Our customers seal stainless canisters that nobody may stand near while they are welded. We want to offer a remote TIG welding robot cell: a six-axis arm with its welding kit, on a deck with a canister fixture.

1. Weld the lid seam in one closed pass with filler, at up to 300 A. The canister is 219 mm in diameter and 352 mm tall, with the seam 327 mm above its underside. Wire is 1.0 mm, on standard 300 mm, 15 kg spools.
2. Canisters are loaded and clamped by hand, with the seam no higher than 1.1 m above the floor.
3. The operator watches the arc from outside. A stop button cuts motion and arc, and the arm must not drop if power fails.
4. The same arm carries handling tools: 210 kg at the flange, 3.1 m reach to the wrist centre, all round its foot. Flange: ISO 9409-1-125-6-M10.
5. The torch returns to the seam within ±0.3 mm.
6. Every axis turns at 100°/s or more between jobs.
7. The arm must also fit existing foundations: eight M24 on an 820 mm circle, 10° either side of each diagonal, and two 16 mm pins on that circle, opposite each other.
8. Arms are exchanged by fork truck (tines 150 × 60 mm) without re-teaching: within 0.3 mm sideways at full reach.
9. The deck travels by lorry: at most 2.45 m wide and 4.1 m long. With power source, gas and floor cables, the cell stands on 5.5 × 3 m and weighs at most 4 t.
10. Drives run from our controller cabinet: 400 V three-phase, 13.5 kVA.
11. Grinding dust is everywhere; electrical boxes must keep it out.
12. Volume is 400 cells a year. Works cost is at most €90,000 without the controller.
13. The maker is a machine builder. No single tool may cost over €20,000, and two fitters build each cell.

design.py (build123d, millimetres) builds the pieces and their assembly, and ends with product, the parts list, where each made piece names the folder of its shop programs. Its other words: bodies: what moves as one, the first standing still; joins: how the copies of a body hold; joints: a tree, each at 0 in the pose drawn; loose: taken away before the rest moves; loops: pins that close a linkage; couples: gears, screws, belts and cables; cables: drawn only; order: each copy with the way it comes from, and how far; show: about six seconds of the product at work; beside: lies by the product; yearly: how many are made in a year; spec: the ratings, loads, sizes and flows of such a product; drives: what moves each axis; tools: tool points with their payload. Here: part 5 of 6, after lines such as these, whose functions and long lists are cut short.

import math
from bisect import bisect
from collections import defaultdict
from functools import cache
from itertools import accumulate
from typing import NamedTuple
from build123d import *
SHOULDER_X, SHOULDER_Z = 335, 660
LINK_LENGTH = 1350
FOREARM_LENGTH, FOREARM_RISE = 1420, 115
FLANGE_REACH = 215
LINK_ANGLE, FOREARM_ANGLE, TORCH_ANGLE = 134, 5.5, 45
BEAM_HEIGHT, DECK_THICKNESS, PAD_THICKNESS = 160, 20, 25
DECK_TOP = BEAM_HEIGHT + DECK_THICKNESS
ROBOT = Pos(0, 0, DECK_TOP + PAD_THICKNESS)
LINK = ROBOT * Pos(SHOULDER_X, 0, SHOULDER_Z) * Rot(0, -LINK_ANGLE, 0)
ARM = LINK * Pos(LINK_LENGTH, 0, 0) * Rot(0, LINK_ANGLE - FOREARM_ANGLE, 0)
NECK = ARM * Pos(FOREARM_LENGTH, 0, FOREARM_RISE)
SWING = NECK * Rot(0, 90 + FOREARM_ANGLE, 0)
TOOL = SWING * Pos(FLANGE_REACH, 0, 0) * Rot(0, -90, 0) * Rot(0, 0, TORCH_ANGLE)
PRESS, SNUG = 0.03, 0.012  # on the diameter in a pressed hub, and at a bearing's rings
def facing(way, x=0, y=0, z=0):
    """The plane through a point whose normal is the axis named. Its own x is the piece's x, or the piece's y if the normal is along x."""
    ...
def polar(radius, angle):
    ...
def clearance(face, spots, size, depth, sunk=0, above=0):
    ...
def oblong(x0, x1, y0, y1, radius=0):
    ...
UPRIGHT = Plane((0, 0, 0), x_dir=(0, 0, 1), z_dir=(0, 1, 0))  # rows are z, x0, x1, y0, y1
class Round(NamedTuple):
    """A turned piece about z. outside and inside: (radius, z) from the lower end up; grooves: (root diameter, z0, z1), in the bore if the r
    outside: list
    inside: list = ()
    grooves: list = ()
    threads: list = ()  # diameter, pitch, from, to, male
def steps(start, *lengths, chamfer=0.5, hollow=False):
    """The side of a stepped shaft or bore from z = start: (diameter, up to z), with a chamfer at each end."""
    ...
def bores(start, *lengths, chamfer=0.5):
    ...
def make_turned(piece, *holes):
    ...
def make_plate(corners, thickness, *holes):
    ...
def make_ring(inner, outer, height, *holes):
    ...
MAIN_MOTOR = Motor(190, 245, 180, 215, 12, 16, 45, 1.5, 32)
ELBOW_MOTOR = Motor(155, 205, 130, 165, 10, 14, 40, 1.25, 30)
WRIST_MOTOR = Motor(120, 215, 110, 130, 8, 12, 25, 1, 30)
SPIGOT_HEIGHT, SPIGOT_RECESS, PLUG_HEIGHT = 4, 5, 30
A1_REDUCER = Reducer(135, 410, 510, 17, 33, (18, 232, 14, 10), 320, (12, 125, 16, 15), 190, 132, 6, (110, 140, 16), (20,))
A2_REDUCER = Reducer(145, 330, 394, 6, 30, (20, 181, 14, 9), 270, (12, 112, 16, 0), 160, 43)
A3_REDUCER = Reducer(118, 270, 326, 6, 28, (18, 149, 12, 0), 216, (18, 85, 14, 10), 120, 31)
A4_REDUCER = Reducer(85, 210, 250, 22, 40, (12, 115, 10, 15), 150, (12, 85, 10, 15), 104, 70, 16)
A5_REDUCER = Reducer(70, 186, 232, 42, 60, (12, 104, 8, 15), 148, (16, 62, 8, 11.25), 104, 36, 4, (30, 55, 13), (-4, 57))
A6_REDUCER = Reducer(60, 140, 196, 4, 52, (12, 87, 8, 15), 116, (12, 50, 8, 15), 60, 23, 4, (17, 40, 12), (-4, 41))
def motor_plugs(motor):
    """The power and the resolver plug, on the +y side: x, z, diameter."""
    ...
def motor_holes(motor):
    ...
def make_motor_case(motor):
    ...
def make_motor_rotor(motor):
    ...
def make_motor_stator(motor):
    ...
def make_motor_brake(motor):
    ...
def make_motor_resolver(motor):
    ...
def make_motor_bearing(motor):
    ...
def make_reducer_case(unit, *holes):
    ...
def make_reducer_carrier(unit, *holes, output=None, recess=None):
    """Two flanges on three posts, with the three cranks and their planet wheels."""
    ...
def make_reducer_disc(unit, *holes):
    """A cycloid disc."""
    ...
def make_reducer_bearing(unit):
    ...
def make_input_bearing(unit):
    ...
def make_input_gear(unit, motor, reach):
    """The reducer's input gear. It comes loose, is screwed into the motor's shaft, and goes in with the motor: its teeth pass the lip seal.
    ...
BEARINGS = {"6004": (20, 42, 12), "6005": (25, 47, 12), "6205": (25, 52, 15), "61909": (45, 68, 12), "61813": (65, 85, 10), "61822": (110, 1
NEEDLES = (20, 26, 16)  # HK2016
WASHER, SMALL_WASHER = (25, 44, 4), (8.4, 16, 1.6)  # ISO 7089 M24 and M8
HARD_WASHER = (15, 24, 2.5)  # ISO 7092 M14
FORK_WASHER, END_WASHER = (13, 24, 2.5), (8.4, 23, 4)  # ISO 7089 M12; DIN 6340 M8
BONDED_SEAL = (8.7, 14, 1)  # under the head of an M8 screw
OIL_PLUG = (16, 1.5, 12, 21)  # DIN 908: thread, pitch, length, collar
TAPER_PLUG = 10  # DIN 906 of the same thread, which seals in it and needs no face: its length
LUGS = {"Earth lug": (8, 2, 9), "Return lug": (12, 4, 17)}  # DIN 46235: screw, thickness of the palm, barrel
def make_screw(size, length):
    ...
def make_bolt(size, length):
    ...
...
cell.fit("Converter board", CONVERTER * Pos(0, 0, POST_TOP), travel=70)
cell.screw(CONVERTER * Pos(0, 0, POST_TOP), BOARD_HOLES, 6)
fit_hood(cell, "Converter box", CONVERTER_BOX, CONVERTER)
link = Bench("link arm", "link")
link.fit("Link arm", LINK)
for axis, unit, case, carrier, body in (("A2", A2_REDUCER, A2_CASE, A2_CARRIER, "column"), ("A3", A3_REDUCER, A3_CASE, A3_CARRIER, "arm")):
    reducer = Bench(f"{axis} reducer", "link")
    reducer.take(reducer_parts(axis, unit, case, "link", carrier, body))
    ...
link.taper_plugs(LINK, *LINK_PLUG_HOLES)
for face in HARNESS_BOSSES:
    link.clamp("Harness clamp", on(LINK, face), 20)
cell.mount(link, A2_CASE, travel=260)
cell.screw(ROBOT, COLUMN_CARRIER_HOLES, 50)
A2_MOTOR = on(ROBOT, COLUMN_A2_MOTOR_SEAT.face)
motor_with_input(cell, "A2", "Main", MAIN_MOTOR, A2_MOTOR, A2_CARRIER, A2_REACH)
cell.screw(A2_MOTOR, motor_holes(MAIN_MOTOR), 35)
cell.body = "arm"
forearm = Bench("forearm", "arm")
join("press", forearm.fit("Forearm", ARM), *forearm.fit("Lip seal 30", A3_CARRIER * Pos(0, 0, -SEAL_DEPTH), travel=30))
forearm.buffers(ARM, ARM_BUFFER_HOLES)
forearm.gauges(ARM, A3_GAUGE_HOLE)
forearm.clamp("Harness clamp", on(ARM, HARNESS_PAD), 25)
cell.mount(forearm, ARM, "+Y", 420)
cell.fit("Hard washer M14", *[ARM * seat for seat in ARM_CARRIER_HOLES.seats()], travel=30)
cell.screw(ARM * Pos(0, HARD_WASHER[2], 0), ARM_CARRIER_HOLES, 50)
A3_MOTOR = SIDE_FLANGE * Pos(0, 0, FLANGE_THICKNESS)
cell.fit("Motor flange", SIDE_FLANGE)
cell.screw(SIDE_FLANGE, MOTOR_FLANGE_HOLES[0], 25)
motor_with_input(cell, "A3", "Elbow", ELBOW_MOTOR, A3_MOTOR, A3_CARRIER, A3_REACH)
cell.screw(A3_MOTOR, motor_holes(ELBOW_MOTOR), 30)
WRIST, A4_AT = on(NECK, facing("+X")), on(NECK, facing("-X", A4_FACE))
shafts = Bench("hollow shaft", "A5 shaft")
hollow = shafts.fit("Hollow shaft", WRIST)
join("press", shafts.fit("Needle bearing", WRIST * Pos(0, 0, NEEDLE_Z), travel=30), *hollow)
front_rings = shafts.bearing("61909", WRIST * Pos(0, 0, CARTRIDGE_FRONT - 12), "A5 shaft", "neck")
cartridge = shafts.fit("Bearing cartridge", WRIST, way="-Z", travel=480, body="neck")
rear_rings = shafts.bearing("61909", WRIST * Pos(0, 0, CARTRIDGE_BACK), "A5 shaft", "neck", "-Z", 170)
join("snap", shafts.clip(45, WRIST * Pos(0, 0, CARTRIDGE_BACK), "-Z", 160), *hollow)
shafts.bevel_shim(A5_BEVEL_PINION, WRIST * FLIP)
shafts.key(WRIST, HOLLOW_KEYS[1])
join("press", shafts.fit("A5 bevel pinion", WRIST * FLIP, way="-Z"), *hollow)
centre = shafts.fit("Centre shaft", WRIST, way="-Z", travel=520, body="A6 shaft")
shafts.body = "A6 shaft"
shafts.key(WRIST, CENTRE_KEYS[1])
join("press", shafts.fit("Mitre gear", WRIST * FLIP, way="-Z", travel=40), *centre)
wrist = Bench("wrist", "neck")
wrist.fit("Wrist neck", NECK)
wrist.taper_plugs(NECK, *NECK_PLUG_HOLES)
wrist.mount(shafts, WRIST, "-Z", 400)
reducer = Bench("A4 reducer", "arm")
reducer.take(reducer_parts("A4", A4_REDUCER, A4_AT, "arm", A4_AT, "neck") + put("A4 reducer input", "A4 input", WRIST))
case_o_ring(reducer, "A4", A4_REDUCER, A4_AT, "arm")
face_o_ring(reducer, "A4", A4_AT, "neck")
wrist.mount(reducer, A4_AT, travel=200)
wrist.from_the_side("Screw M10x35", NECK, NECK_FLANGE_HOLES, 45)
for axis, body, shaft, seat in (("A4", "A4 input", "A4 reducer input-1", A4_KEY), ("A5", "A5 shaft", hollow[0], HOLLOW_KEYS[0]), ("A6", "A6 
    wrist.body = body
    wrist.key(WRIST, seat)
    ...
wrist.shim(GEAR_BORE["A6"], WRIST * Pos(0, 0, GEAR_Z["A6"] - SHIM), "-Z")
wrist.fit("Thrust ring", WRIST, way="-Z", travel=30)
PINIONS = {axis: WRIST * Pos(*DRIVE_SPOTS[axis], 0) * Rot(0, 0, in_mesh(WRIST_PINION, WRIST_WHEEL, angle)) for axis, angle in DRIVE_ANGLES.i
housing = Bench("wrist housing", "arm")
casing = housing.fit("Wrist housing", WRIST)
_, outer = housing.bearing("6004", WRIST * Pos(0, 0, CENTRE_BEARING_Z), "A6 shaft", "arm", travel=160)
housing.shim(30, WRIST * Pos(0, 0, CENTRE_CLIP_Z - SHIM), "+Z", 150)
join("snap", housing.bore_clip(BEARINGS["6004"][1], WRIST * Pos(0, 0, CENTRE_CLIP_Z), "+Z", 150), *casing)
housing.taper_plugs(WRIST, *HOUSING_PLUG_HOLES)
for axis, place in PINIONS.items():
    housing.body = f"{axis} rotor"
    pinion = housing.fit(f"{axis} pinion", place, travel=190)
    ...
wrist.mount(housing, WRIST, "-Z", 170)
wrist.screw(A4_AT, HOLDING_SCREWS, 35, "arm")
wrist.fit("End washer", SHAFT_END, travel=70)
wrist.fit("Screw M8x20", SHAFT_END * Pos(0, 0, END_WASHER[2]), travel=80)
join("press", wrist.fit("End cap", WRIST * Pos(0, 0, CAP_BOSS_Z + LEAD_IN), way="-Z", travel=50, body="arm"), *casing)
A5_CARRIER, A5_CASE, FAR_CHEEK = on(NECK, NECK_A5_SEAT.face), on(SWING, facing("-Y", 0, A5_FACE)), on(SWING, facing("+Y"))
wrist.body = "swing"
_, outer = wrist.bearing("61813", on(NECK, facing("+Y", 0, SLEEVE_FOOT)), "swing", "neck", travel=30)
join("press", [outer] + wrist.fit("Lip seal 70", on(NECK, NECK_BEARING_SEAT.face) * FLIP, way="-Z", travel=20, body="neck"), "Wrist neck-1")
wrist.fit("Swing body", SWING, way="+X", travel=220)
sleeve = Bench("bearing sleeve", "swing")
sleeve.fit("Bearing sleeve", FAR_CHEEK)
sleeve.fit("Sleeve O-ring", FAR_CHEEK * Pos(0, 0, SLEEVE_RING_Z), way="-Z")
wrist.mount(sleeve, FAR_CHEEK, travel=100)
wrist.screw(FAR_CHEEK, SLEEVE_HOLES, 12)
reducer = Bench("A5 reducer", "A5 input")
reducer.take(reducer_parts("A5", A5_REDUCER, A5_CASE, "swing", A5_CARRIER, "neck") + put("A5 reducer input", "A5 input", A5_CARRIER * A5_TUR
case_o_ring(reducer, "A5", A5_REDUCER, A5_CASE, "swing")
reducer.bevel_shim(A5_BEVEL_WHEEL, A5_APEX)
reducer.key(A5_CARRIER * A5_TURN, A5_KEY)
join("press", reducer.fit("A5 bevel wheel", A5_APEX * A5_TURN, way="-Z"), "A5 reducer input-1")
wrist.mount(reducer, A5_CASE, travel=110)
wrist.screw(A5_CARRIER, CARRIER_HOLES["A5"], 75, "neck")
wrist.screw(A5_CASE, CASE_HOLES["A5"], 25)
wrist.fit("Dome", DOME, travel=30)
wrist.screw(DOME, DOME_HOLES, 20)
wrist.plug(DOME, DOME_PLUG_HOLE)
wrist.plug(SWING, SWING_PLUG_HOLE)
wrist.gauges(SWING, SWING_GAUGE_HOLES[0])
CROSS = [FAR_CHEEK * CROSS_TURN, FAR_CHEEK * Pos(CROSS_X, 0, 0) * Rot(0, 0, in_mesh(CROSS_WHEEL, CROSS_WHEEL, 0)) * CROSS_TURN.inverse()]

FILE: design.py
for k, (place, seat) in enumerate(zip(CROSS, ("Bearing sleeve-1", "Swing body-1"))):
    cross = Bench(f"cross shaft {k + 1}", f"A6 cross shaft {k + 1}")
    shaft = cross.fit("Cross shaft", place)
    for z, way in zip(CROSS_BEARINGS, ("-Z", "+Z")):
        inner, outer = cross.bearing("6205", place * Pos(0, 0, z), cross.body, "swing", way)
        join("press", [inner], *shaft)
        join("press", [outer], seat)
    cross.bevel_shim(MITRE, place)
    for key in CROSS_KEYS:
        cross.key(place, key)
    join("press", cross.fit("Mitre gear", place, way="-Z", travel=40), *shaft)
    wrist.mount(cross, place, travel=130)
    join("snap", wrist.bore_clip(BEARINGS["6205"][1], FAR_CHEEK * Pos(k * CROSS_X, 0, CROSS_CLIP_Z), "+Z"), seat)
    wrist.fit("Cross wheel", place, travel=40, body=cross.body)
    join("snap", wrist.fit("Circlip 20", place * Pos(0, 0, CROSS_WHEEL.z1), travel=15, body=cross.body), *shaft)
wrist.fit("Cover gasket", FAR_CHEEK * Pos(0, 0, CASE_RIM), travel=20)
wrist.fit("Side cover", FAR_CHEEK * Pos(0, 0, CASE_RIM + GASKET_SQUEEZED), travel=20)
wrist.screw(FAR_CHEEK * Pos(0, 0, CASE_RIM + GASKET_SQUEEZED), COVER_HOLES, 16)
A6_CASE, A6_CARRIER, A6_APEX = on(SWING, facing("-X", A6_FACE)), TOOL * Pos(0, 0, FLANGE_REACH - A6_FACE), on(SWING, facing("+X", CROSS_X))
A6_APEX *= bevel_mesh(A6_APEX, MITRE, CROSS[1], MITRE)
reducer = Bench("A6 reducer", "A6 input")
reducer.take(reducer_parts("A6", A6_REDUCER, A6_CASE, "swing", A6_CARRIER, "flange") + put("A6 reducer input", "A6 input", A6_APEX))
case_o_ring(reducer, "A6", A6_REDUCER, A6_CASE, "swing")
face_o_ring(reducer, "A6", A6_CARRIER, "flange")
reducer.bevel_shim(MITRE, A6_APEX)
reducer.steer("Key 5x5x14", A6_APEX * A6_KEY.place, (0, 0, 4), (-30, 0, 0))
join("press", reducer.fit("Mitre gear", A6_APEX, way="-Z", travel=40), "A6 reducer input-1")
wrist.mount(reducer, A6_APEX, travel=60)
wrist.screw(A6_CASE, CASE_HOLES["A6"], 40)
wrist.fit("Tool flange", TOOL, way="-Z", travel=30, body="flange")
wrist.screw(TOOL, TOOL_CARRIER_HOLES, 20, "flange")
wrist.gauges(SWING, SWING_GAUGE_HOLES[1])

# the wrist goes on the forearm; the drive shafts go in through the seats of the rear motors
cell.mount(wrist, WRIST, travel=200)
cell.from_the_side("Screw M10x240", A4_AT, CASE_HOLES["A4"], 250)
A4_BRACKET = on(WRIST, UPRIGHT.offset(-BRACKET_WIDTH / 2))
cell.fit("Gauge bracket", A4_BRACKET, way="+Y", travel=30)
cell.screw(A4_BRACKET, BRACKET_HOLES, 20)
cell.gauges(A4_BRACKET, A4_GAUGE_HOLE)
REAR_MOTORS = {axis: WRIST * Pos(*spot, ARM_BACK - FOREARM_LENGTH) * Rot(0, 0, 180 * (spot[1] > 0)) * FLIP for axis, spot in DRIVE_SPOTS.items()}
for axis, case in REAR_MOTORS.items():
    shaft, tail = Bench(f"{axis} drive shaft", f"{axis} rotor"), PINIONS[axis] * Pos(0, 0, SHAFT_BACK + STUB_COLLAR)
    tube = shaft.fit("Drive tube", tail)
    join("glue", shaft.fit("Shaft stub", tail * Pos(0, 0, SHAFT_LENGTH), tail * FLIP, travel=40), *tube)
    cell.mount(shaft, tail, "-Z", SHAFT_LENGTH + 100)
    cell.take(motor_parts("Wrist", WRIST_MOTOR, case, PINIONS[axis] * Pos(0, 0, ARM_BACK - FOREARM_LENGTH) * FLIP, "arm", axis), case, travel=240)
    cell.screw(case, motor_holes(WRIST_MOTOR), 25)

# the balancer
rod = Bench("piston and rod", "balancer rod")
ROD_AT = BALANCER * Pos(0, 0, ROD_FOOT)
rod.fit("Piston", ROD_AT)
rod.slide_rings(ROD_AT, PISTON_SEALS, "-Z")
rod.back_up_ring("Rod back-up ring", ROD_AT * Pos(0, 0, PISTON_RING_GROOVE[1]))
rod.fit("Rod O-ring", ROD_AT * Pos(0, 0, PISTON_RING_Z), travel=20)
rod.fit("Piston rod", ROD_AT)
gland = Bench("gland", "balancer")
gland.fit("Gland", BALANCER)
gland.back_up_ring("Cylinder back-up ring", BALANCER * Pos(0, 0, GLAND_RING_GROOVE[2]) * FLIP)
gland.fit("Cylinder O-ring", BALANCER * Pos(0, 0, GLAND_RING_Z), way="-Z", travel=20)
gland.slide_rings(BALANCER, ROD_SEALS, "+Z")
balancer, EYE_AT = Bench("balancer", "balancer"), on(BALANCER, facing("-Y", 0, EYE_WIDTH / 2))
barrel, MANIFOLD_AT = balancer.fit("Balancer barrel", BALANCER), BALANCER * Pos(0, 0, PORT_Z - MANIFOLD_THICKNESS / 2)
join("weld", balancer.fit("Manifold", MANIFOLD_AT, travel=80), *barrel)
eye = balancer.fit("Balancer eye", EYE_AT, way="-Y", travel=30)
join("weld", eye, *barrel)
balancer.fit("Breather", EYE_AT * EYE_BREATHER_HOLE.seats()[0], travel=15)
balancer.eye_bearing(EYE_AT, *eye, "Pivot spacer", "column")
balancer.mount(rod, BALANCER, travel=280)
balancer.mount(gland, BALANCER, travel=360)
ROD_EYE_AT = EYE_AT * Pos(0, BALANCER_LENGTH, 0)
rod_eye = Bench("rod eye", "balancer rod")
rod_eye.eye_bearing(ROD_EYE_AT, *rod_eye.fit("Rod eye", ROD_EYE_AT), "Rod eye spacer", "link")
balancer.mount(rod_eye, ROD_EYE_AT, "+Y", 50)
balancer.fit("Accumulator", *[MANIFOLD_AT * place for place in MANIFOLD_PORTS.places()], travel=20)
balancer.fit("Pressure gauge", on(MANIFOLD_AT, MANIFOLD_ENDS[0]), travel=20)
balancer.fit("Fill valve", on(MANIFOLD_AT, MANIFOLD_ENDS[1]), travel=20)
balancer.fit("Bursting disc", MANIFOLD_AT * MANIFOLD_DISC_PORT.places()[0], travel=20)
cell.body = "column"
cell.steps += [{"group": balancer.name, "steps": balancer.steps},
               {"put": ["@balancer"], "turn": {"at": point(ROD_PIN), "axis": way_of(BALANCER, "+X"), "angle": 1.5}, "path": [[round(-115 * v, 3) for v in way_of(BALANCER)], [0, -300, 0]]}]
PIVOT_AT, PIN_AT = on(ROBOT, COLUMN_PIVOT_HOLE.face), on(LINK, facing("-Y", 0, EAR_FACE))
join("press", cell.fit("Pivot pin", PIVOT_AT, travel=150), "Column-1")
cell.fit("End plate", PIVOT_AT * Pos(0, 0, PIVOT_END), travel=20)
cell.screw(PIVOT_AT * Pos(0, 0, PIVOT_END), END_PLATE_HOLES, 20)
cell.body = "link"
cell.fit("Link pin", PIN_AT * Pos(0, BALANCER_ARM, 0), travel=200)
cell.fit("Pin keeper", PIN_AT * Pos(0, BALANCER_ARM, 0), travel=70)
cell.screw(PIN_AT * Pos(0, BALANCER_ARM, 0), KEEPER_HOLES, 20)

# the welding kit
for x, z in CLAMP_SPOTS:
    cell.clamp("Hose clamp", on(LINK, facing("-Y", x, CLAMP_FACE, z)), 25)
DRUM_BRACKET = on(LINK, facing("-Y", 0, DRUM_FACE))
DRUM_FLOOR = DRUM_BRACKET * Pos(*DRUM_AT, BRACKET_THICKNESS + DRUM_PLAY)
DRUM_SEAM, HUB = DRUM_FLOOR * Pos(0, 0, DRUM_DEPTH), DRUM_FLOOR * Pos(0, 0, DRUM_WALL)
drum = Bench("drum", "link")
drum.fit("Drum plate", DRUM_BRACKET)
drum.fit("Drum tub", DRUM_SEAM * FLIP, way="-Z", travel=20)
drum.take(put("Hub axle", "link", HUB) + put("Hub drum", "spool", HUB), HUB, travel=100)
drum.screw(DRUM_BRACKET * Pos(*DRUM_AT) * FLIP, clearance(Plane.XY, HUB_SPOTS, 8, BRACKET_THICKNESS), 20)
LATCH = DRUM_SEAM * Rot(0, 0, LATCH_ANGLE)
drum.fit("Latch base", LATCH, way="+X", travel=30)
for holes in LATCH_HOLES:
    drum.screw(LATCH, holes, 16)
    drum.fit("Lock nut M3", LATCH * holes.places(LATCH_THICKNESS + DRUM_WALL + 0.03)[0] * FLIP, travel=10)
cell.mount(drum, DRUM_BRACKET, travel=60)
cell.screw(DRUM_BRACKET, DRUM_PLATE_HOLES[0], 30)
cell.fit("Wire spool", HUB * Pos(0, 0, SPOOL_Z), travel=140, body="spool")
cell.fit("Spool nut", HUB * Pos(0, 0, SPOOL_Z + SPOOL_WIDTH), travel=40, body="spool")
cell.fit("Drum lid", DRUM_SEAM * Pos(0, 0, DRUM_GAP), travel=90)
cell.fit("Washer M8", DRUM_SEAM * Pos(0, 0, DRUM_GAP + DRUM_DEPTH), travel=10)
cell.screw(DRUM_SEAM * Pos(0, 0, DRUM_GAP + SMALL_WASHER[2]), LID_HOLES[0], 20)
cell.fit("Latch lever", LATCH, way="+X", travel=30)  # it is swung shut on its base

cell.body = "arm"
boom, BOOM_END = Bench("boom", "arm"), on(ARM, facing("+X", BOOM_X[1], BOOM_Y, BOOM_Z)) * Rot(0, 0, -90)
foot, tube = boom.fit("Boom foot", ARM * Pos(0, 0, TOP_PAD_Z)), boom.fit("Boom", ARM * Pos(BOOM_X[0], BOOM_Y, BOOM_Z))
join("weld", boom.fit("Feeder bracket", ARM, way="-Y") + foot + boom.fit("Boom tip", BOOM_END), *tube)
boom.clamp("Hose clamp", BOOM_END * Pos(0, 0, BOOM_TIP_THICKNESS), 16)
cell.mount(boom, ARM, "-Y", 220)
cell.screw(ARM * Pos(0, 0, TOP_PAD_Z), BOOM_FOOT_HOLES, 35)
feeder = [name for part in ("Wire feeder", "Feeder door", "Feeder window") for name in put(part, "arm", ARM)]
cell.take(feeder + put("Coupling", "arm", *[on(ARM, facing("+X", 1085, y, z)) for y, z in COUPLINGS]), ARM, "-Y", 220)
join("glue", feeder[2:], feeder[1])
cell.screw(ARM, SHELF_HOLES, 20)
cell.screw(ARM, DOOR_HOLES, 8)
cell.fit("Socket panel", ARM, way="-Z", travel=40)
cell.screw(ARM, PANEL_HOLES[0], 16)
PANEL_PLUG = on(ARM, PANEL_HOLES[1].face) * Pos(*PANEL_SOCKET, 0)
panel_socket(cell, "Data socket", PANEL_PLUG, PANEL_THICKNESS)

cell.body = "flange"
cell.take(put("Changer master", "flange", TOOL) + put("Changer plate", "flange", TOOL), TOOL, "-Z", 30)
cell.screw(TOOL, CHANGER_HOLES, 30)
cell.fit("Torch post", TOOL, way="-Z", travel=30)
cell.from_the_side("Screw M8x25", TOOL, POST_FLANGE_HOLES, 35)
join("press", cell.fit("Dowel pin 6x16", *[TOOL * Pos(x, y, POST_FOOT - DOWEL[1] / 2) for x, y in DOWEL_SPOTS], way="-Z", travel=20), "Torch post-1")
cell.fit("Torch block", TOOL, way="-Z", travel=30)
cell.screw(TOOL, BLOCK_POST_HOLES, 65)
TORCH = on(TOOL, facing("+Y", ARC_X, ARC_Y, ARC_Z))
cell.fit("Torch", TORCH, travel=100)
cell.fit("Set screw M8x25", TOOL * Pos(*BLOCK_SET_HOLE.spots[0], ARC_Z + TORCH_BODY / 2 - 0.03 + 25), travel=40)
cell.fit("Weld camera", TOOL, way="-Y", travel=40)
cell.screw(TOOL, CAMERA_HOLES, 30)
cell.fit("Wire guide", TOOL, way="-X", travel=220)
cell.screw(TOOL, GUIDE_HOLES, 30)
cell.fit("Gas shield", TOOL, way="-Y")
cell.fit("Set screw M6x25", TOOL * Pos(*SHIELD_SET_HOLE.spots[0], ARC_Z + NOZZLE / 2 + 25), travel=40)

# what stands by
cell.body = "frame"
SOURCE_PLACE, PENDANT_PLACE = Pos(*SOURCE_AT, 0), Pos(*PENDANT_AT, DECK_TOP)
cell.take([name for piece in ("Power source", "Source panel", "Cylinder strap", *LASHINGS) for name in put(piece, "frame", SOURCE_PLACE)], travel=100)
for piece, spot in zip(("Argon cylinder", "Forming gas cylinder"), GAS_AT):
    cell.fit(piece, Pos(*spot, 0), travel=STRAP_Z + 2 * STRAP_WIDTH)

pendant = cell.take(put("Pendant", "frame", PENDANT_PLACE) + put("Pendant screen", "frame", PENDANT_PLACE * Pos(0, -15, PENDANT[2] - 2)) + put("Stop button", "frame", PENDANT_PLACE * Pos(*STOP_SPOT, PENDANT[2] + 4)), travel=100)
join("rests", pendant[:1], "Side plate-4")


# ---------------------------------------------------------------- cables and hoses
def route(*runs):
    """Points on bodies; each run is a body, a frame, and points in that frame."""
    return [(body, (frame * Pos(*p)).position) for body, frame, *points in runs for p in points]


def headings(way):
    points = [p for _, p in way]
    chords = [(b - a).normalized() for a, b in zip(points, points[1:])]
    return [chords[0], *((a + b).normalized() for a, b in zip(chords, chords[1:])), chords[-1]]


def strand(way, offset, side=Vector(1, 2, 3)):
    """One of the cables that lie side by side along a way."""
    shifted = []
    for (body, p), heading in zip(way, headings(way)):
        side = (side - heading * side.dot(heading)).normalized()
        shifted.append((body, p + side * offset[0] + heading.cross(side) * offset[1]))
    return shifted


def cable(d, finish, way):
    return {"d": d, "finish": finish, "through": [[body, [round(v, 1) for v in p], [round(v, 3) for v in heading]] for (body, p), heading in zip(way, headings(way))]}


def cable_tie(way, k, d):
    """Round a hose of this diameter, at one of its points; its tail is left on."""
    (body, middle), radius = way[k], d / 2 + 1.5
    return cable(3, "black plastic", route((body, Plane(middle, z_dir=headings(way)[k]).location, *[(*polar(radius, angle), 0) for angle in range(0, 361, 45)], (radius + 6, 70, 4))))


def band(body, place, d, finish):
    """Round a conduit or a bundle of this diameter, which runs along the place's z."""
    return cable(5, finish, route((body, place, *[(*polar(d / 2, angle), 0) for angle in range(0, 361, 45)])))


def spiral(way, d, turns):
    """The way of a coil round a hose of this diameter."""
    curve, count = Edge.make_spline([p for _, p in way], headings(way)), 6 * turns
    middle = [(way[0][0], curve.position_at(k / count)) for k in range(count + 1)]
    return [strand(middle, polar(d / 2, 60 * k))[k] for k in range(count + 1)]


def into_plug(body, case, motor, k):
    x, z, _ = motor_plugs(motor)[k]
    return route((body, case, *[(x, motor.square / 2 + PLUG_HEIGHT + out, z) for out in (35, 0)]))


def from_board(plug, offset):
    """From a plug on the converter board, in a loop, down through the board and into the column."""
    over = (Vector(plug) + Vector(offset)) / 2
    return route(("column", CONVERTER, (*plug, PLUG_TOP), (*plug, PLUG_TOP + 18), (over.X, over.Y, PLUG_TOP + 40), *[(*offset, z) for z in (PLUG_TOP + 14, POST_TOP, 0, -CONVERTER_PAD - 8)]))


def from_socket(kind, offset):
    x, y, _ = SOCKETS[kind]
    return route(("frame", CONNECTORS, *[(x + offset[0], y + offset[1], CONNECTOR_BOX.depth - inward) for inward in (18, 26)]))


def through_base(x, y):
    """From this hole in the connector box's grommet, up the cable tube."""
    way = route(("frame", CONNECTORS, *[(*CONNECTOR_BOX.entry[:2], z) for z in (26, 13, -10)]), ("frame", ROBOT, (-200, 0, 100), (-60, 0, 115), (0, 0, 200), (0, 0, 330)), ("column", ROBOT, (0, 0, TUBE_TOP + 5)))
    return strand(way, (x, -y), CONNECTOR_FACE.x_dir)


def through_clamp(body, place, rise):
    return body, place, (-25, 0, rise), (25, 0, rise)


# A loop hangs free from the column's window to the clamp by A2, and another from the clamp by A3 over the link's end to the clamp on the forearm; each is drawn at its full length
THROUGH_LINK = route(("column", ROBOT, (0, -110, HARNESS_WINDOW[1] + 8), (2, -190, HARNESS_WINDOW[1] - 4), (70, -290, 435), (171, -325, 406)),
                     ("link", LINK, (-146, -272, 25), (-122, -236, -36)), through_clamp("link", on(LINK, HARNESS_BOSSES[0]), HARNESS_RISE),
                     ("link", LINK, (60, -225, -45), (250, -240, 0), (700, -256, 0), (1100, -272, 10), (1225, -290, 10)), through_clamp("link", on(LINK, HARNESS_BOSSES[1]), HARNESS_RISE),
                     ("arm", ARM, (-55, -328, 28), (-124, -338, 68), (-165, -290, 121), (-165, -215, 160), (-120, -160, 235), (-20, -135, 280), (75, -115, 288), (122, -72, 285)),
                     through_clamp("arm", on(ARM, HARNESS_PAD), HARNESS_RISE), ("arm", ARM, (118, 75, 286), (55, 112, 288), (-60, 90, 290), (-170, 40, 292), (-240, 15, 297)))
MOTOR_WAYS = {  # from the end of the shared way: the power cable, the resolver cable
    "A1": ("column", A1_MOTOR * Rot(0, 0, 90), MAIN_MOTOR, [(-15, 40, 580), (-70, 70, 740), (-240, 30, 770), (-350, -25, 715)], [(-300, 105, 612), (-365, 70, 640)]),
    "A2": ("column", A2_MOTOR * Rot(0, 0, 90), MAIN_MOTOR, [(15, 35, 580), (10, 90, 720), (40, 205, 735), (110, 237, 695)], [(-215, 122, 690), (-100, 190, 730), (60, 237, 650)]),
    "A3": ("arm", A3_MOTOR * Rot(0, 0, 90), ELBOW_MOTOR, [(-300, 55, 288), (-310, 150, 245), (-280, 230, 170), (-215, 275, 55)], [(-315, 55, 302), (-325, 155, 245), (-300, 240, 160), (-230, 275, 5)]),
    "A4": ("arm", REAR_MOTORS["A4"], WRIST_MOTOR, [(-310, -20, 330), (-380, -65, 345)], [(-310, -5, 320), (-390, -45, 335)]),
    "A5": ("arm", REAR_MOTORS["A5"], WRIST_MOTOR, [(-310, 30, 335), (-380, 62, 345)], [(-305, 42, 318), (-390, 70, 335)]),
    "A6": ("arm", REAR_MOTORS["A6"], WRIST_MOTOR, [(-300, -40, 295), (-335, -150, 240), (-345, -180, 80), (-375, -140, -70), (-405, -30, -135)],
           [(-305, -35, 310), (-350, -165, 245), (-360, -195, 85), (-385, -155, -60), (-408, -65, -125)])}
harness = []
for k, (axis, (body, case, motor, power, signal)) in enumerate(MOTOR_WAYS.items()):
    frame, aside = (ROBOT, []) if body == "column" else (ARM, route(("column", ROBOT, (0, -22, TUBE_TOP + 62), (0, -70, TUBE_TOP + 58))))
    onward = lambda turn: strand(THROUGH_LINK, polar(16, 90 * k + turn)) * (body == "arm")
    harness.append(cable(POWER_CABLES[k][2], "black rubber", from_socket("Motor socket", polar(14, 60 * k)) + through_base(*POWER_CABLES[k][:2]) + aside + onward(0)
                         + route((body, frame, *power)) + into_plug(body, case, motor, 0)))
    to_window = route(("column", ROBOT, (-190, 118, 590), (-70, 112, 585), (-15, 40, 565), (-8, -50, 540))) * (body == "arm")
    harness.append(cable(RESOLVER_CABLES[k][2], "#2f6b45 plastic", from_board(RESOLVER_PLUGS[k], RESOLVER_CABLES[k][:2]) + (strand(to_window, polar(8, 90 * k + 45)) + onward(45) if to_window else [])
                         + route((body, frame, *signal)) + into_plug(body, case, motor, 1)))
harness.append(cable(DATA_CABLE[2], "#6a3d8f plastic", from_socket("Data socket", (0, 0)) + through_base(0, 0) + route(("column", ROBOT, (-12, 40, 550), (-70, 110, 560), (-195, 112, 570))) + from_board(SUPPLY_PLUG, (0, 0))[::-1]))
harness.append(cable(7, "#9acd32 plastic", from_socket("Motor socket", (0, 0)) + route(("frame", EARTH_LUG, (55, 0, 64), (26, 32, 54), (4, 54, 32), (0, 46, 10), (0, 32, 5)))))

CLAMP_Y = CLAMP_FACE - CLAMP_RISE
CONDUIT = route(through_clamp("column", HOLDER_CLAMP, CLAMP_RISE), ("column", ROBOT, (-50, -375, 400)), ("link", LINK, (-95, -400, 190), (-5, -398, 10), *[(CLAMP_SPOTS[0][0] + dx, CLAMP_Y, CLAMP_SPOTS[0][1]) for dx in (-60, 60)],
                (520, -398, 70), (720, -400, 120), (950, -410, 110), *[(CLAMP_SPOTS[1][0] + dx, CLAMP_Y, CLAMP_SPOTS[1][1]) for dx in (-50, 50)], (1450, -390, 165), (1630, -360, 190)),
                ("arm", ARM, (-380, -290, 215), (-150, -235, 215), (150, -200, 170)))
OVER_RIM = route(("column", ROBOT, (0, 0, 560), (-30, -70, 720), (-130, -215, 775), (-240, -300, 740), (-350, -315, 640), (-385, -315, 520), (-355, -313, 428)))
for k, finish in enumerate(("#9acd32 plastic", "#2060c0 plastic", "white plastic", "#6a3d8f plastic")):
    to_panel = route(("arm", ARM, (330, -185, 75), (470, -150, -60), (590, -90, -120)))
    harness.append(cable(TOOL_LEADS[k][2], finish, from_socket("Data socket", polar(9, 90 * k + 30)) + through_base(*TOOL_LEADS[k][:2]) + strand(OVER_RIM + CONDUIT + to_panel, polar(11, 90 * k))
                         + route(("arm", PANEL_PLUG, (*polar(6, 90 * k), 60), (*polar(6, 90 * k), 30)))))

HOSE, HOSE_Z, SOURCE_SIDE = 58, DECK_TOP + 30, SOURCE_AT[0] + SOURCE[0] / 2
WRIST_CENTRE = Pos(NECK.position)
FEEDER_SLEEVE = route(("frame", ORIGIN, (SOURCE_SIDE + 48, -600, 1120), (SOURCE_SIDE + 48, -780, 1020), (SOURCE_SIDE + 45, -900, 580), (-1170, -830, 260), (-960, -630, HOSE_Z + 2), (-760, -510, HOSE_Z),
                      (-480, -490, HOSE_Z), (-150, -480, HOSE_Z + 4), (30, -500, 300)), ("column", ORIGIN, (130, -495, 520)), ("link", ORIGIN, (275, -480, 780), (240, -475, 945), (-40, -465, 1135)),
                      ("link", LINK, (763, -455, 150), (1158, -450, 160), (1461, -440, 272), (1650, -420, 250)), ("arm", ARM, (-332, -345, 158), (45, -290, 135), (344, -275, 106), (620, -265, 66), (FEEDER_X[0], -230, 40)))
TOOL_SLEEVE = route(("frame", ORIGIN, (SOURCE_SIDE - 70, SOURCE_AT[1] + SOURCE[1] / 2, 300), (SOURCE_SIDE - 30, 170, 275), (-1085, 70, HOSE_Z + 12), (-907, -239, HOSE_Z), (-720, -440, HOSE_Z + 55), (-430, -570, HOSE_Z + 6),
                    (-110, -570, HOSE_Z), (85, -520, 290)), ("column", ORIGIN, (205, -470, 540)), ("link", ORIGIN, (345, -460, 770), (310, -455, 960), (90, -500, 1110)),
                    ("link", LINK, (780, -470, 215), (1160, -460, 225), (1480, -420, 335), (1720, -380, 300)), ("arm", ARM, (-450, -340, 200), (-177, -320, 225), (144, -275, 200), (450, -170, 240), (700, -85, 305), (950, -70, 335), (1240, -80, 335), (1480, -105, 340), (1595, -122, 348)),
                    ("arm", BOOM_END, *[(x, 0, BOOM_TIP_THICKNESS + CLAMP_RISE) for x in (-35, 35)]), ("arm", WRIST_CENTRE, (212, -132, 30), (168, -140, -100)),
                    ("flange", WRIST_CENTRE, (90, -150, -220), (-20, -185, -315), (-150, -235, -385), (-265, -235, -360), (-240, -200, -270)), ("flange", TOOL, (-197, 0, -26)))
BOOM_TIE = [(0, -28), (26, -26), (55, 12), (73, 48), (58, 78), (26, 76), (-6, 48), (-27, 22), (-26, -26), (0, -28)]  # round boom and sleeve
dress = [
    cable(56, "black plastic", CONDUIT),
    *[band("column", on(HOLDER_CLAMP, facing("+X", x, 0, CLAMP_RISE)), 56, "stainless steel") for x in (24, 40)],
    *[band("column", Plane(OVER_RIM[5][1], z_dir=headings(OVER_RIM)[5]).offset(z).location, 33, "black fabric") for z in (-5, 0, 5)],
    *[cable(d, finish, strand(FEEDER_SLEEVE[:5], offset, Vector(1, 0, 0))) for d, finish, offset in ((22, "#8fb0b0 plastic", (0, 13)), (22, "#8fb0b0 plastic", (0, -13)), (8, "white plastic", (18, 0)))],
    cable(HOSE, "black fabric", FEEDER_SLEEVE[3:]),
    cable(8, "white plastic", strand(FEEDER_SLEEVE[8:13], (HOSE / 2 + 3, 0), Vector(1, -2, 0))),
    cable(HOSE, "black fabric", TOOL_SLEEVE),
    *[cable_tie(FEEDER_SLEEVE, k, HOSE) for k in (9, 11, 12, 14)], *[cable_tie(TOOL_SLEEVE, k, HOSE) for k in (9, 11, 13, 17)],
    *[cable(3, "black plastic", route(("arm", ARM, *[(x, BOOM_Y + y, BOOM_Z + z) for y, z in BOOM_TIE]))) for x in (1330, 1385)],
    *[cable(d, finish, route(("arm", ARM, (1560, -128, 340), (1582, -168, 305)), ("arm", WRIST_CENTRE, (150 + out, -178, 110), (152 + out, -172, 10), (148 + out, -165, -100)), ("flange", WRIST_CENTRE, (108, -172, -235), (-20, -185, -315))))
      for d, finish, out in ((12, "white plastic", 0), (6, "#c8c040 plastic", 16))],
    cable(40, "black rubber", route(("frame", ORIGIN, (SOURCE_SIDE + 50, -265, 1090), (SOURCE_SIDE + 55, -190, 1000), (SOURCE_SIDE + 65, -130, 740), (SOURCE_SIDE + 70, 20, 570), (SOURCE_SIDE + 30, 150, 650), (SOURCE_SIDE - 40, 110, 900), (SOURCE_SIDE - 70, 80, 1080)))),
    *[cable(10, finish, route(("frame", ORIGIN, (SOURCE_SIDE + 50, -265, 1150), (SOURCE_SIDE + 55, -140, 1185 - out), (SOURCE_SIDE + 45, 70 - out, 1020), (SOURCE_SIDE + 30, 215 - out, 780), (SOURCE_SIDE - 10, 150, 580 + out), (SOURCE_SIDE - 70, 10, 640 + out))))
      for finish, out in (("#d01818 plastic", 0), ("#2060c0 plastic", 25))],
    cable(8, "#8fe020 plastic", route(("link", DRUM_FLOOR, *[(*polar(r, OUTLET_ANGLE), DRUM_DEPTH - 20) for r in (SPOOL / 2 - 15, DRUM / 2 + 30)]), ("link", LINK, (1050, -470, -25), (1240, -475, 15), (1400, -460, 15)),
                                      ("arm", ARM, (-45, -400, 219), (235, -380, 283), (519, -380, 276), (706, -365, 185), (799, -320, 50), (FEEDER_X[0], *TORCH_OUTLET)))),
    cable(34, "black rubber", route(("arm", ARM, (FEEDER_X[1] + 175, *TORCH_OUTLET), (1400, -285, -25), (1459, -295, -120)), ("flange", WRIST_CENTRE, (65, -305, -343), (-10, -310, -455), (-120, -320, -552), (-250, -310, -595), (-290, -290, -530)),
                                    ("flange", TOOL, (-230, GUIDE_Y, ARC_Z), (-155, GUIDE_Y, ARC_Z)))),
    cable(6, "black plastic", spiral(route(("arm", ARM, (FEEDER_X[1] + 175, *TORCH_OUTLET), (1400, -285, -25), (1445, -292, -85))), 38, 16)),  # the torch pack's kink guard
    cable(1, "stainless steel", route(("flange", on(TOOL, POOL), (0, 0, WIRE_STICK_OUT), (0, 0, 2)))),
    cable(12, "black rubber", route(("flange", TOOL, (-190, GUIDE_Y + 8, ARC_Z), (-130, 40, ARC_Z), (-40, 135, ARC_Z), (60, 160, ARC_Z), (ARC_X, 125, ARC_Z), (ARC_X, ARC_Y + 135, ARC_Z)))),
    cable(6, "#2060c0 plastic", route(("flange", TOOL, (80, 0, CHANGER_FOOT), (84, -8, -150), (125, -45, -215), (150, -97, ARC_Z + SHIELD_HEIGHT / 2)))),
    cable(6, "black rubber", route(("flange", TOOL, (-120, 0, CHANGER_FOOT + 2), (-110, -20, -140), (-50, -55, -165), (0, -56, POST_FOOT + 52)))),
    *[cable(12, finish, route(("arm", ARM, (1015, y, z), (975 - 20 * k, y, z - 8), (950 - 25 * k, y, FEEDER_Z[1])))) for k, (finish, (y, z)) in enumerate(zip(("#2060c0 plastic", "#d01818 plastic"), COUPLINGS[1:]))],
    *[cable(12, "black rubber", route(("arm", ARM, (1160, y, z), (1260 + 30 * k, y - 10, z + 10), (1340 + 25 * k, y - 35, z - 55), (1290, TORCH_OUTLET[0], TORCH_OUTLET[1] + 26)))) for k, (y, z) in enumerate(COUPLINGS)],
    cable(10, "white plastic", route(("frame", ORIGIN, (GAS_AT[0][0], GAS_AT[0][1] - 120, GAS_HEIGHT + 37), (GAS_AT[0][0] + 40, GAS_AT[0][1] - 150, 1050), (-1850, -700, 790), (SOURCE_AT[0] - 120, SOURCE_AT[1] - SOURCE[1] / 2, 760)))),
    cable(10, "white plastic", route(("frame", ORIGIN, (GAS_AT[1][0], GAS_AT[1][1] - 120, GAS_HEIGHT + 37), (-2030, -455, 1330), (-1880, -450, 1180), (SOURCE_AT[0] - SOURCE[0] / 2, -440, 1140)))),  # forming gas
    cable(16, "black rubber", route(("frame", ORIGIN, (SOURCE_SIDE - 140, SOURCE_AT[1] + SOURCE[1] / 2, 220), (SOURCE_SIDE - 130, 250, 50), (-1280, 720, 8), (-1000, 1250, 8), *[(x, 1300, 8) for x in (-500, 400, 1150)], (1330, 1270, 45)),
                                    ("frame", FIXTURE, (-415, 1130, -15), (-385, 1050, 9), (-270, 720, 9), (-205, 560, 14), (-180, 475, 120)),
                                    ("frame", TABLE_FACE, (-174, 452, -90), (-168, 415, 10), (-152, 270, 9)), ("frame", RETURN_LUG, (0, 105, 14), (0, 48, 9)))),  # work return, behind the fixture and the deck
    cable(10, "black rubber", route(("frame", PENDANT_PLACE, (-50, -PENDANT[1] / 2 - 50, 20), (-52, -320, 5), (-110, -420, -120), (-350, -440, 6 - DECK_TOP)),
                                    ("frame", ORIGIN, (-900, -1170, 6), (-1120, -800, 6), (-1110, -330, 60), (-980, -130, 215), (-700, -30, 300)), ("frame", CONNECTORS, (*SOCKETS["Data socket"][:2], CONNECTOR_BOX.depth + 30))))]


# ---------------------------------------------------------------- the weld: once round the canister, with five degrees of overlap
def posture(turn, lift=0, back=0):
    """The joint values that put the arc on the seam, so far round it."""
    centre = Vector(WORK_CENTRE[0], WORK_CENTRE[1] - back).rotate(Axis.Z, TORCH_ANGLE + turn)
    x, y = FIXTURE_X - centre.X, DECK_Y - centre.Y
    out, up = math.hypot(x, y) - SHOULDER_X, TABLE_TOP + SEAM_HEIGHT + lift - ARC_Z + FLANGE_REACH - LINK.position.Z
    span, forearm = math.hypot(out, up), math.hypot(FOREARM_LENGTH, FOREARM_RISE)
    link = math.atan2(up, out) + math.acos((LINK_LENGTH ** 2 + span ** 2 - forearm ** 2) / (2 * LINK_LENGTH * span))
    arm = math.atan2(up - LINK_LENGTH * math.sin(link), out - LINK_LENGTH * math.cos(link)) - math.atan2(FOREARM_RISE, FOREARM_LENGTH)
    a1, a2, pitch = math.degrees(math.atan2(y, x)), LINK_ANGLE - math.degrees(link), FOREARM_ANGLE - math.degrees(arm)
    return {axis: round(value, 2) for axis, value in (("A1", a1), ("A2", a2), ("A3", pitch - a2), ("A4", 0), ("A5", -pitch), ("A6", turn - a1))}


WELD_FROM, WELD_STEP, WELD_STEPS = -180, 14.6, 25
SHOW = [{"move": {"A1": -40, "A2": 30, "A3": -25, "A4": 25, "A5": -45, "A6": -90}, "seconds": 1.1},
        {"move": posture(WELD_FROM, 220, 30), "seconds": 1.1}, {"move": posture(WELD_FROM, 0, 30), "seconds": 0.5}, {"move": posture(WELD_FROM), "seconds": 0.2},
        *[{"move": posture(WELD_FROM + WELD_STEP * (k + 1)), "seconds": 0.12, "steady": True} for k in range(WELD_STEPS)],
        {"move": posture(WELD_FROM + WELD_STEP * WELD_STEPS, 220, 30), "seconds": 0.5}, {"move": dict.fromkeys(CASE_HOLES, 0), "seconds": 1.2}]


def copies(piece, shape):
    return [place * shape for place in PLACES[piece]]


if __name__ == "__main__":
    assembly = Compound(children=[
        *copies("Long beam", make_beam(2 * PLATE_LENGTH, ANCHOR_HOLES, BEAM_ANCHOR_WAYS)),  # Long beam
        *copies("Cross beam", make_beam(2 * INNER_BEAMS)),  # Cross beam
        *copies("Seam beam", make_beam(2 * INNER_BEAMS, SEAM_BEAM_HOLES)),  # Seam beam
        *copies("Fixture plate", make_deck_plate(FIXTURE_HOLES)),  # Fixture plate

        *copies("Side plate", make_plate(SIDE_PLATE, DECK_THICKNESS, SIDE_ANCHOR_WAYS)),  # Side plate
        *copies("Anchor cap", make_turned(Round(steps(0, (ANCHOR_WAY + 0.2, ANCHOR_CAP)), bores(0, (ANCHOR_WAY - 4, ANCHOR_CAP - 3), (0, ANCHOR_CAP))))),  # Anchor cap
        *copies("Countersunk screw M8x30", make_countersunk_screw(8, 30)),  # Countersunk screw M8x30
        *copies("Robot plate", make_deck_plate(DECK_RELIEFS)),  # Robot plate
        *copies("Base pad", make_plate(PAD, PAD_THICKNESS, *PAD_HOLES, PAD_PIN_HOLE)),  # Base pad
        *copies("Locating pin", make_locating_pin(False)),  # Locating pin
        *copies("Flattened locating pin", make_locating_pin(True)),  # Flattened locating pin
        *copies("Tread tape 540", make_plate(oblong(-540 / 2, 540 / 2, -TAPE_WIDTH / 2, TAPE_WIDTH / 2), 1)),  # Tread tape 540
        *copies("Tread tape 1000", make_plate(oblong(-1000 / 2, 1000 / 2, -TAPE_WIDTH / 2, TAPE_WIDTH / 2), 1)),  # Tread tape 1000
        *copies("Fixture foot", make_plate(FOOT_PLATE, FOOT_THICKNESS, FOOT_HOLES)),  # Fixture foot
        *copies("Pedestal", make_pipe(PEDESTAL_HEIGHT)),  # Pedestal
        *copies("Gusset", make_plate(GUSSET, GUSSET_THICKNESS)),  # Gusset
        *copies("Table", make_plate(TABLE_PLATE, TABLE_THICKNESS, TABLE_VENTS)),  # Table
        *copies("Clamp sleeve", make_turned(CLAMP_SLEEVE, *JACK_HOLES, *TOGGLE_HOLES)),  # Clamp sleeve
        *copies("Screw M16x45", make_screw(16, 45)),  # Screw M16x45
        *copies("Return lug", make_lug(*LUGS["Return lug"])),  # Return lug
        *copies("Return shoe", make_return_shoe()),  # Return shoe
        *copies("Nut M12", make_nut()),  # Nut M12
        *copies("Toggle clamp", make_toggle_clamp()),  # Toggle clamp
        *copies("Toggle grip", make_toggle_grip()),  # Toggle grip
        *copies("Screw M6x16", make_screw(6, 16)),  # Screw M6x16
        *copies("Canister", make_canister()),  # Canister
        *copies("Bolt M12x60", make_bolt(12, 60)),  # Bolt M12x60
        *copies("A1 reducer case", make_reducer_case(A1_REDUCER, CASE_HOLES["A1"])),  # A1 reducer case
        *copies("A1 reducer bearing", make_reducer_bearing(A1_REDUCER)),  # A1 reducer bearing
        *copies("A1 reducer carrier", make_reducer_carrier(A1_REDUCER, CARRIER_HOLES["A1"])),  # A1 reducer carrier
        *copies("A1 reducer disc", make_reducer_disc(A1_REDUCER)),  # A1 reducer disc
        *copies("A1 reducer input", make_turned(A1_INPUT, A1_INPUT_HOLES)),  # A1 reducer input
        *copies("A1 reducer input bearing", make_input_bearing(A1_REDUCER)),  # A1 reducer input bearing
        *copies("A1 case O-ring", make_o_ring(O_RINGS["A1 case O-ring"])),  # A1 case O-ring
        *copies("A1 face O-ring", make_o_ring(O_RINGS["A1 face O-ring"])),  # A1 face O-ring
        *copies("Centre gear", make_gear(CENTRE_GEAR, A1_WHEEL, CENTRE_GEAR_HOLES)),  # Centre gear
        *copies("Screw M8x30", make_screw(8, 30)),  # Screw M8x30
        *copies("Column", make_column()),  # Column
        *copies("Bearing 61822 inner ring", make_bearing_ring("61822", False)),  # Bearing 61822 inner ring
        *copies("Bearing 61822 outer ring", make_bearing_ring("61822", True)),  # Bearing 61822 outer ring
        *copies("Screw M14x35", make_screw(14, 35)),  # Screw M14x35
        *copies("Base", make_base()),  # Base
        *copies("Taper plug", make_set_screw(OIL_PLUG[0], TAPER_PLUG)),  # Taper plug
        *copies("Stop rail", make_turned(STOP_RAIL)),  # Stop rail
        *copies("Trailing stop", make_trailing_stop()),  # Trailing stop
        *copies("Rail bush", make_ring(RAIL, RAIL_BUSH[0] + PRESS, RAIL_BUSH[1])),  # Rail bush
        *copies("Rail buffer", make_ring(RAIL - 0.6, *RAIL_BUFFER)),  # Rail buffer
        *copies("Gauge cartridge", make_gauge_cartridge()),  # Gauge cartridge
        *copies("Screw M16x60", make_screw(16, 60)),  # Screw M16x60
        *copies("Cable tube", make_turned(TUBE_PROFILE)),  # Cable tube
        *copies("Tube flange", make_ring(*TUBE_FLANGE, TUBE_HOLES)),  # Tube flange
        *copies("Tube O-ring", make_o_ring(O_RINGS["Tube O-ring"])),  # Tube O-ring
        *copies("Lip seal 90", make_lip_seal(90)),  # Lip seal 90
        *copies("Washer M24", make_ring(*WASHER)),  # Washer M24
        *copies("Bolt M24x55", make_bolt(24, 55)),  # Bolt M24x55
        *copies("Right fork slot", make_fork_slot(-1)),  # Right fork slot
        *copies("Washer M12", make_ring(*FORK_WASHER)),  # Washer M12
        *copies("Bolt M12x30", make_bolt(12, 30)),  # Bolt M12x30
        *copies("Screw M10x30", make_screw(10, 30)),  # Screw M10x30
        *copies("Left fork slot", make_fork_slot(1)),  # Left fork slot
        *copies("Connector box tray", make_tray(CONNECTOR_BOX)),  # Connector box tray
        *copies("Harness grommet", make_grommet(CONNECTOR_BOX)),  # Harness grommet
        *copies("Connector box gasket", make_box_gasket(CONNECTOR_BOX)),  # Connector box gasket
        *copies("Screw M4x12", make_screw(4, 12)),  # Screw M4x12
        *copies("Earth lug", make_lug(*LUGS["Earth lug"])),  # Earth lug
        *copies("Screw M8x16", make_screw(8, 16)),  # Screw M8x16
        *copies("Connector box hood", make_hood(CONNECTOR_BOX)),  # Connector box hood
        *copies("Motor socket", make_socket(SOCKETS["Motor socket"][2])),  # Motor socket
        *copies("Motor socket nut", make_socket_nut(SOCKETS["Motor socket"][2])),  # Motor socket nut
        *copies("Data socket", make_socket(SOCKETS["Data socket"][2])),  # Data socket
        *copies("Data socket nut", make_socket_nut(SOCKETS["Data socket"][2])),  # Data socket nut
        *copies("Screw M4x8", make_screw(4, 8)),  # Screw M4x8
        *copies("Main motor rotor", make_motor_rotor(MAIN_MOTOR)),  # Main motor rotor
        *copies("Main motor bearing", make_motor_bearing(MAIN_MOTOR)),  # Main motor bearing
        *copies("Main motor case", make_motor_case(MAIN_MOTOR)),  # Main motor case
        *copies("Main motor stator", make_motor_stator(MAIN_MOTOR)),  # Main motor stator
        *copies("Main motor brake", make_motor_brake(MAIN_MOTOR)),  # Main motor brake
        *copies("Main motor resolver", make_motor_resolver(MAIN_MOTOR)),  # Main motor resolver
        *copies("A1 pinion", make_a1_pinion()),  # A1 pinion
        *copies("Screw M8x100", make_screw(8, 100)),  # Screw M8x100
        *copies("Screw M12x30", make_screw(12, 30)),  # Screw M12x30
        *copies("Oil plug", make_oil_plug()),  # Oil plug
        *copies("Buffer plate", make_plate(BUFFER_OUTLINE, BUFFER_PLATE, BUFFER_SCREWS)),  # Buffer plate
        *copies("Buffer pad", make_buffer_pad()),  # Buffer pad
        *copies("Window liner", make_ring(WINDOW_LINER[0], HARNESS_WINDOW[2] + 1, WINDOW_LINER[1])),  # Window liner
        *copies("Conduit bracket", make_plate(HOLDER_PLATE, HOLDER_THICKNESS, *HOLDER_HOLES)),  # Conduit bracket
        *copies("Screw M10x25", make_screw(10, 25)),  # Screw M10x25
        *copies("Grommet", make_grommet(CONVERTER_BOX)),  # Grommet
        *copies("Converter box tray", make_tray(CONVERTER_BOX)),  # Converter box tray
        *copies("Converter box gasket", make_box_gasket(CONVERTER_BOX)),  # Converter box gasket
        *copies("Converter board", make_board()),  # Converter board
        *copies("Screw M3x6", make_screw(3, 6)),  # Screw M3x6
        *copies("Converter box hood", make_hood(CONVERTER_BOX)),  # Converter box hood
        *copies("Link arm", make_link_arm()),  # Link arm
        *copies("A2 reducer case", make_reducer_case(A2_REDUCER, CASE_HOLES["A2"])),  # A2 reducer case
        *copies("A2 reducer bearing", make_reducer_bearing(A2_REDUCER)),  # A2 reducer bearing
        *copies("A2 reducer carrier", make_reducer_carrier(A2_REDUCER, CARRIER_HOLES["A2"])),  # A2 reducer carrier
        *copies("A2 reducer disc", make_reducer_disc(A2_REDUCER)),  # A2 reducer disc
        *copies("A2 reducer input", make_input_gear(A2_REDUCER, MAIN_MOTOR, A2_REACH)),  # A2 reducer input
        *copies("A2 case O-ring", make_o_ring(O_RINGS["A2 case O-ring"])),  # A2 case O-ring
        *copies("A2 face O-ring", make_o_ring(O_RINGS["A2 face O-ring"])),  # A2 face O-ring
        *copies("A3 reducer case", make_reducer_case(A3_REDUCER, CASE_HOLES["A3"])),  # A3 reducer case
        *copies("A3 reducer bearing", make_reducer_bearing(A3_REDUCER)),  # A3 reducer bearing
        *copies("A3 reducer carrier", make_reducer_carrier(A3_REDUCER, CARRIER_HOLES["A3"])),  # A3 reducer carrier
        *copies("A3 reducer disc", make_reducer_disc(A3_REDUCER)),  # A3 reducer disc
        *copies("A3 reducer input", make_input_gear(A3_REDUCER, ELBOW_MOTOR, A3_REACH)),  # A3 reducer input
        *copies("A3 case O-ring", make_o_ring(O_RINGS["A3 case O-ring"])),  # A3 case O-ring
        *copies("A3 face O-ring", make_o_ring(O_RINGS["A3 face O-ring"])),  # A3 face O-ring
        *copies("Screw M12x35", make_screw(12, 35)),  # Screw M12x35
        *copies("Screw M16x50", make_screw(16, 50)),  # Screw M16x50
        *copies("Lip seal 42", make_lip_seal(42)),  # Lip seal 42
        *copies("Bonded seal", make_ring(*BONDED_SEAL)),  # Bonded seal
        *copies("Forearm", make_forearm()),  # Forearm
        *copies("Lip seal 30", make_lip_seal(30)),  # Lip seal 30
        *copies("Screw M14x50", make_screw(14, 50)),  # Screw M14x50
        *copies("Hard washer M14", make_ring(*HARD_WASHER)),  # Hard washer M14
        *copies("Motor flange", make_turned(MOTOR_FLANGE, *MOTOR_FLANGE_HOLES)),  # Motor flange
        *copies("Screw M8x25", make_screw(8, 25)),  # Screw M8x25
        *copies("Elbow motor rotor", make_motor_rotor(ELBOW_MOTOR)),  # Elbow motor rotor
        *copies("Elbow motor bearing", make_motor_bearing(ELBOW_MOTOR)),  # Elbow motor bearing
        *copies("Elbow motor case", make_motor_case(ELBOW_MOTOR)),  # Elbow motor case
        *copies("Elbow motor stator", make_motor_stator(ELBOW_MOTOR)),  # Elbow motor stator
        *copies("Elbow motor brake", make_motor_brake(ELBOW_MOTOR)),  # Elbow motor brake
        *copies("Elbow motor resolver", make_motor_resolver(ELBOW_MOTOR)),  # Elbow motor resolver
        *copies("Hollow shaft", make_shaft(HOLLOW_SHAFT, *HOLLOW_KEYS)),  # Hollow shaft
        *copies("Needle bearing", make_ring(NEEDLES[0] + 0.04, *NEEDLES[1:])),  # Needle bearing
        *copies("Bearing 61909 inner ring", make_bearing_ring("61909", False)),  # Bearing 61909 inner ring
        *copies("Bearing 61909 outer ring", make_bearing_ring("61909", True)),  # Bearing 61909 outer ring
        *copies("Bearing cartridge", make_turned(CARTRIDGE)),  # Bearing cartridge
        *copies("Circlip 45", make_circlip(45)),  # Circlip 45
        *copies("Key 8x5x14", make_key(8)),  # Key 8x5x14
        *copies("A5 bevel pinion", make_bevel(A5_BEVEL_PINION)),  # A5 bevel pinion
        *copies("Centre shaft", make_shaft(CENTRE_SHAFT, *CENTRE_KEYS, holes=[CENTRE_END_HOLE])),  # Centre shaft
        *copies("Key 5x5x14", make_key(5)),  # Key 5x5x14
        *copies("Mitre gear", make_bevel(MITRE)),  # Mitre gear
        *copies("Shim 15x21", make_shim(15)),  # Shim 15x21
        *copies("Shim 20x28", make_shim(20)),  # Shim 20x28
        *copies("Shim 25x35", make_shim(25)),  # Shim 25x35
        *copies("Shim 30x42", make_shim(30)),  # Shim 30x42
        *copies("Shim 35x52", make_shim(35)),  # Shim 35x52
        *copies("Wrist neck", make_wrist_neck()),  # Wrist neck
        *copies("A4 reducer case", make_reducer_case(A4_REDUCER, CASE_HOLES["A4"], HOLDING_SCREWS)),  # A4 reducer case
        *copies("A4 reducer bearing", make_reducer_bearing(A4_REDUCER)),  # A4 reducer bearing
        *copies("A4 reducer carrier", make_reducer_carrier(A4_REDUCER, CARRIER_HOLES["A4"], output=(NECK_FLANGE, 14), recess=A4_INPUT_RACE)),  # A4 reducer carrier
        *copies("A4 reducer disc", make_reducer_disc(A4_REDUCER)),  # A4 reducer disc
        *copies("A4 reducer input", make_shaft(A4_INPUT, A4_KEY)),  # A4 reducer input
        *copies("A4 case O-ring", make_o_ring(O_RINGS["A4 case O-ring"])),  # A4 case O-ring
        *copies("A4 face O-ring", make_o_ring(O_RINGS["A4 face O-ring"])),  # A4 face O-ring
        *copies("Screw M10x35", make_screw(10, 35)),  # Screw M10x35
        *copies("A4 wheel", make_wheel(WRIST_WHEEL, GEAR_BORE["A4"])),  # A4 wheel
        *copies("Circlip 62", make_circlip(62)),  # Circlip 62
        *copies("A5 wheel", make_wheel(WRIST_WHEEL, GEAR_BORE["A5"])),  # A5 wheel
        *copies("Circlip 40", make_circlip(40)),  # Circlip 40
        *copies("A6 wheel", make_wheel(WRIST_WHEEL, GEAR_BORE["A6"])),  # A6 wheel
        *copies("Thrust ring", make_turned(THRUST_RING)),  # Thrust ring
        *copies("Bearing 61813 inner ring", make_bearing_ring("61813", False)),  # Bearing 61813 inner ring
        *copies("Bearing 61813 outer ring", make_bearing_ring("61813", True)),  # Bearing 61813 outer ring
        *copies("Lip seal 70", make_lip_seal(70)),  # Lip seal 70
        *copies("Swing body", make_swing_body()),  # Swing body
        *copies("Bearing sleeve", make_turned(BEARING_SLEEVE, SLEEVE_HOLES)),  # Bearing sleeve
        *copies("Sleeve O-ring", make_o_ring(O_RINGS["Sleeve O-ring"])),  # Sleeve O-ring
        *copies("Screw M5x12", make_screw(5, 12)),  # Screw M5x12
        *copies("A5 reducer case", make_reducer_case(A5_REDUCER, CASE_HOLES["A5"], A5_DOME_HOLES, *A5_RIM_HOLES)),  # A5 reducer case
        *copies("A5 reducer bearing", make_reducer_bearing(A5_REDUCER)),  # A5 reducer bearing
        *copies("A5 reducer carrier", make_reducer_carrier(A5_REDUCER, CARRIER_HOLES["A5"])),  # A5 reducer carrier
        *copies("A5 reducer disc", make_reducer_disc(A5_REDUCER, A5_DISC_HOLES)),  # A5 reducer disc
        *copies("A5 reducer input", make_shaft(A5_INPUT, A5_KEY)),  # A5 reducer input
        *copies("A5 reducer input bearing", make_input_bearing(A5_REDUCER)),  # A5 reducer input bearing
        *copies("A5 case O-ring", make_o_ring(O_RINGS["A5 case O-ring"])),  # A5 case O-ring
        *copies("A5 bevel wheel", make_bevel(A5_BEVEL_WHEEL)),  # A5 bevel wheel
        *copies("Screw M8x75", make_screw(8, 75)),  # Screw M8x75
        *copies("Dome", make_dome()),  # Dome
        *copies("Screw M6x20", make_screw(6, 20)),  # Screw M6x20
        *copies("Cross shaft", make_shaft(CROSS_SHAFT, *CROSS_KEYS)),  # Cross shaft
        *copies("Bearing 6205 inner ring", make_bearing_ring("6205", False)),  # Bearing 6205 inner ring
        *copies("Bearing 6205 outer ring", make_bearing_ring("6205", True)),  # Bearing 6205 outer ring
        *copies("Bore circlip 42", make_bore_clip(42)),  # Bore circlip 42
        *copies("Bore circlip 47", make_bore_clip(47)),  # Bore circlip 47
        *copies("Bore circlip 52", make_bore_clip(52)),  # Bore circlip 52
        *copies("Bore circlip 62", make_bore_clip(62)),  # Bore circlip 62
        *copies("Cross wheel", make_wheel(CROSS_WHEEL, 20, CROSS_WHEEL_HOLES)),  # Cross wheel
        *copies("Circlip 20", make_circlip(20)),  # Circlip 20
        *copies("Cover gasket", make_gasket()),  # Cover gasket
        *copies("Side cover", make_side_cover()),  # Side cover
        *copies("Screw M5x16", make_screw(5, 16)),  # Screw M5x16
        *copies("A6 reducer case", make_reducer_case(A6_REDUCER, CASE_HOLES["A6"])),  # A6 reducer case
        *copies("A6 reducer bearing", make_reducer_bearing(A6_REDUCER)),  # A6 reducer bearing
        *copies("A6 reducer carrier", make_reducer_carrier(A6_REDUCER, CARRIER_HOLES["A6"], recess=(40, A6_REDUCER.length - 7, A6_REDUCER.length))),  # A6 reducer carrier
        *copies("A6 reducer disc", make_reducer_disc(A6_REDUCER)),  # A6 reducer disc
        *copies("A6 reducer input", make_shaft(A6_INPUT, A6_KEY)),  # A6 reducer input
        *copies("A6 reducer input bearing", make_input_bearing(A6_REDUCER)),  # A6 reducer input bearing
        *copies("A6 case O-ring", make_o_ring(O_RINGS["A6 case O-ring"])),  # A6 case O-ring
        *copies("A6 face O-ring", make_o_ring(O_RINGS["A6 face O-ring"])),  # A6 face O-ring
        *copies("Screw M8x40", make_screw(8, 40)),  # Screw M8x40
        *copies("Tool flange", make_turned(TOOL_FLANGE, TOOL_HOLES, TOOL_PIN_HOLE, TOOL_CARRIER_HOLES, A6_NOTCH)),  # Tool flange
        *copies("Screw M8x20", make_screw(8, 20)),  # Screw M8x20
        *copies("Wrist housing", make_wrist_housing()),  # Wrist housing
        *copies("Bearing 6004 inner ring", make_bearing_ring("6004", False)),  # Bearing 6004 inner ring
        *copies("Bearing 6004 outer ring", make_bearing_ring("6004", True)),  # Bearing 6004 outer ring
        *copies("Screw M8x35", make_screw(8, 35)),  # Screw M8x35
        *copies("End washer", make_ring(*END_WASHER)),  # End washer
        *copies("End cap", make_end_cap()),  # End cap
        *copies("A4 pinion", make_wrist_pinion("A4")),  # A4 pinion
        *copies("Bearing 6005 inner ring", make_bearing_ring("6005", False)),  # Bearing 6005 inner ring
        *copies("Bearing 6005 outer ring", make_bearing_ring("6005", True)),  # Bearing 6005 outer ring
        *copies("Circlip 25", make_circlip(25)),  # Circlip 25
        *copies("Pinion spacer", make_turned(PINION_SPACER)),  # Pinion spacer
        *copies("Lip seal 25", make_lip_seal(25)),  # Lip seal 25
        *copies("A5 pinion", make_wrist_pinion("A5")),  # A5 pinion
        *copies("A6 pinion", make_wrist_pinion("A6")),  # A6 pinion
        *copies("Drive tube", make_ring(SHAFT_TUBE - 2 * SHAFT_WALL, SHAFT_TUBE, SHAFT_LENGTH)),  # Drive tube
        *copies("Shaft stub", make_shaft_stub()),  # Shaft stub
        *copies("Screw M10x240", make_screw(10, 240)),  # Screw M10x240
        *copies("Gauge bracket", make_plate(GAUGE_BRACKET, BRACKET_WIDTH, BRACKET_HOLES, A4_GAUGE_HOLE)),  # Gauge bracket
        *copies("Wrist motor rotor", make_motor_rotor(WRIST_MOTOR)),  # Wrist motor rotor
        *copies("Wrist motor bearing", make_motor_bearing(WRIST_MOTOR)),  # Wrist motor bearing
        *copies("Wrist motor case", make_motor_case(WRIST_MOTOR)),  # Wrist motor case
        *copies("Wrist motor stator", make_motor_stator(WRIST_MOTOR)),  # Wrist motor stator
        *copies("Wrist motor brake", make_motor_brake(WRIST_MOTOR)),  # Wrist motor brake
        *copies("Wrist motor resolver", make_motor_resolver(WRIST_MOTOR)),  # Wrist motor resolver
        *copies("Piston", make_turned(PISTON)),  # Piston
        *copies("Cylinder O-ring", make_o_ring(O_RINGS["Cylinder O-ring"])),  # Cylinder O-ring
        *copies("Rod O-ring", make_o_ring(O_RINGS["Rod O-ring"])),  # Rod O-ring
        *copies("Cylinder back-up ring", make_back_up_ring("Cylinder back-up ring")),  # Cylinder back-up ring
        *copies("Rod back-up ring", make_back_up_ring("Rod back-up ring")),  # Rod back-up ring
        *copies("Piston seal", make_slide_ring("Piston seal")),  # Piston seal
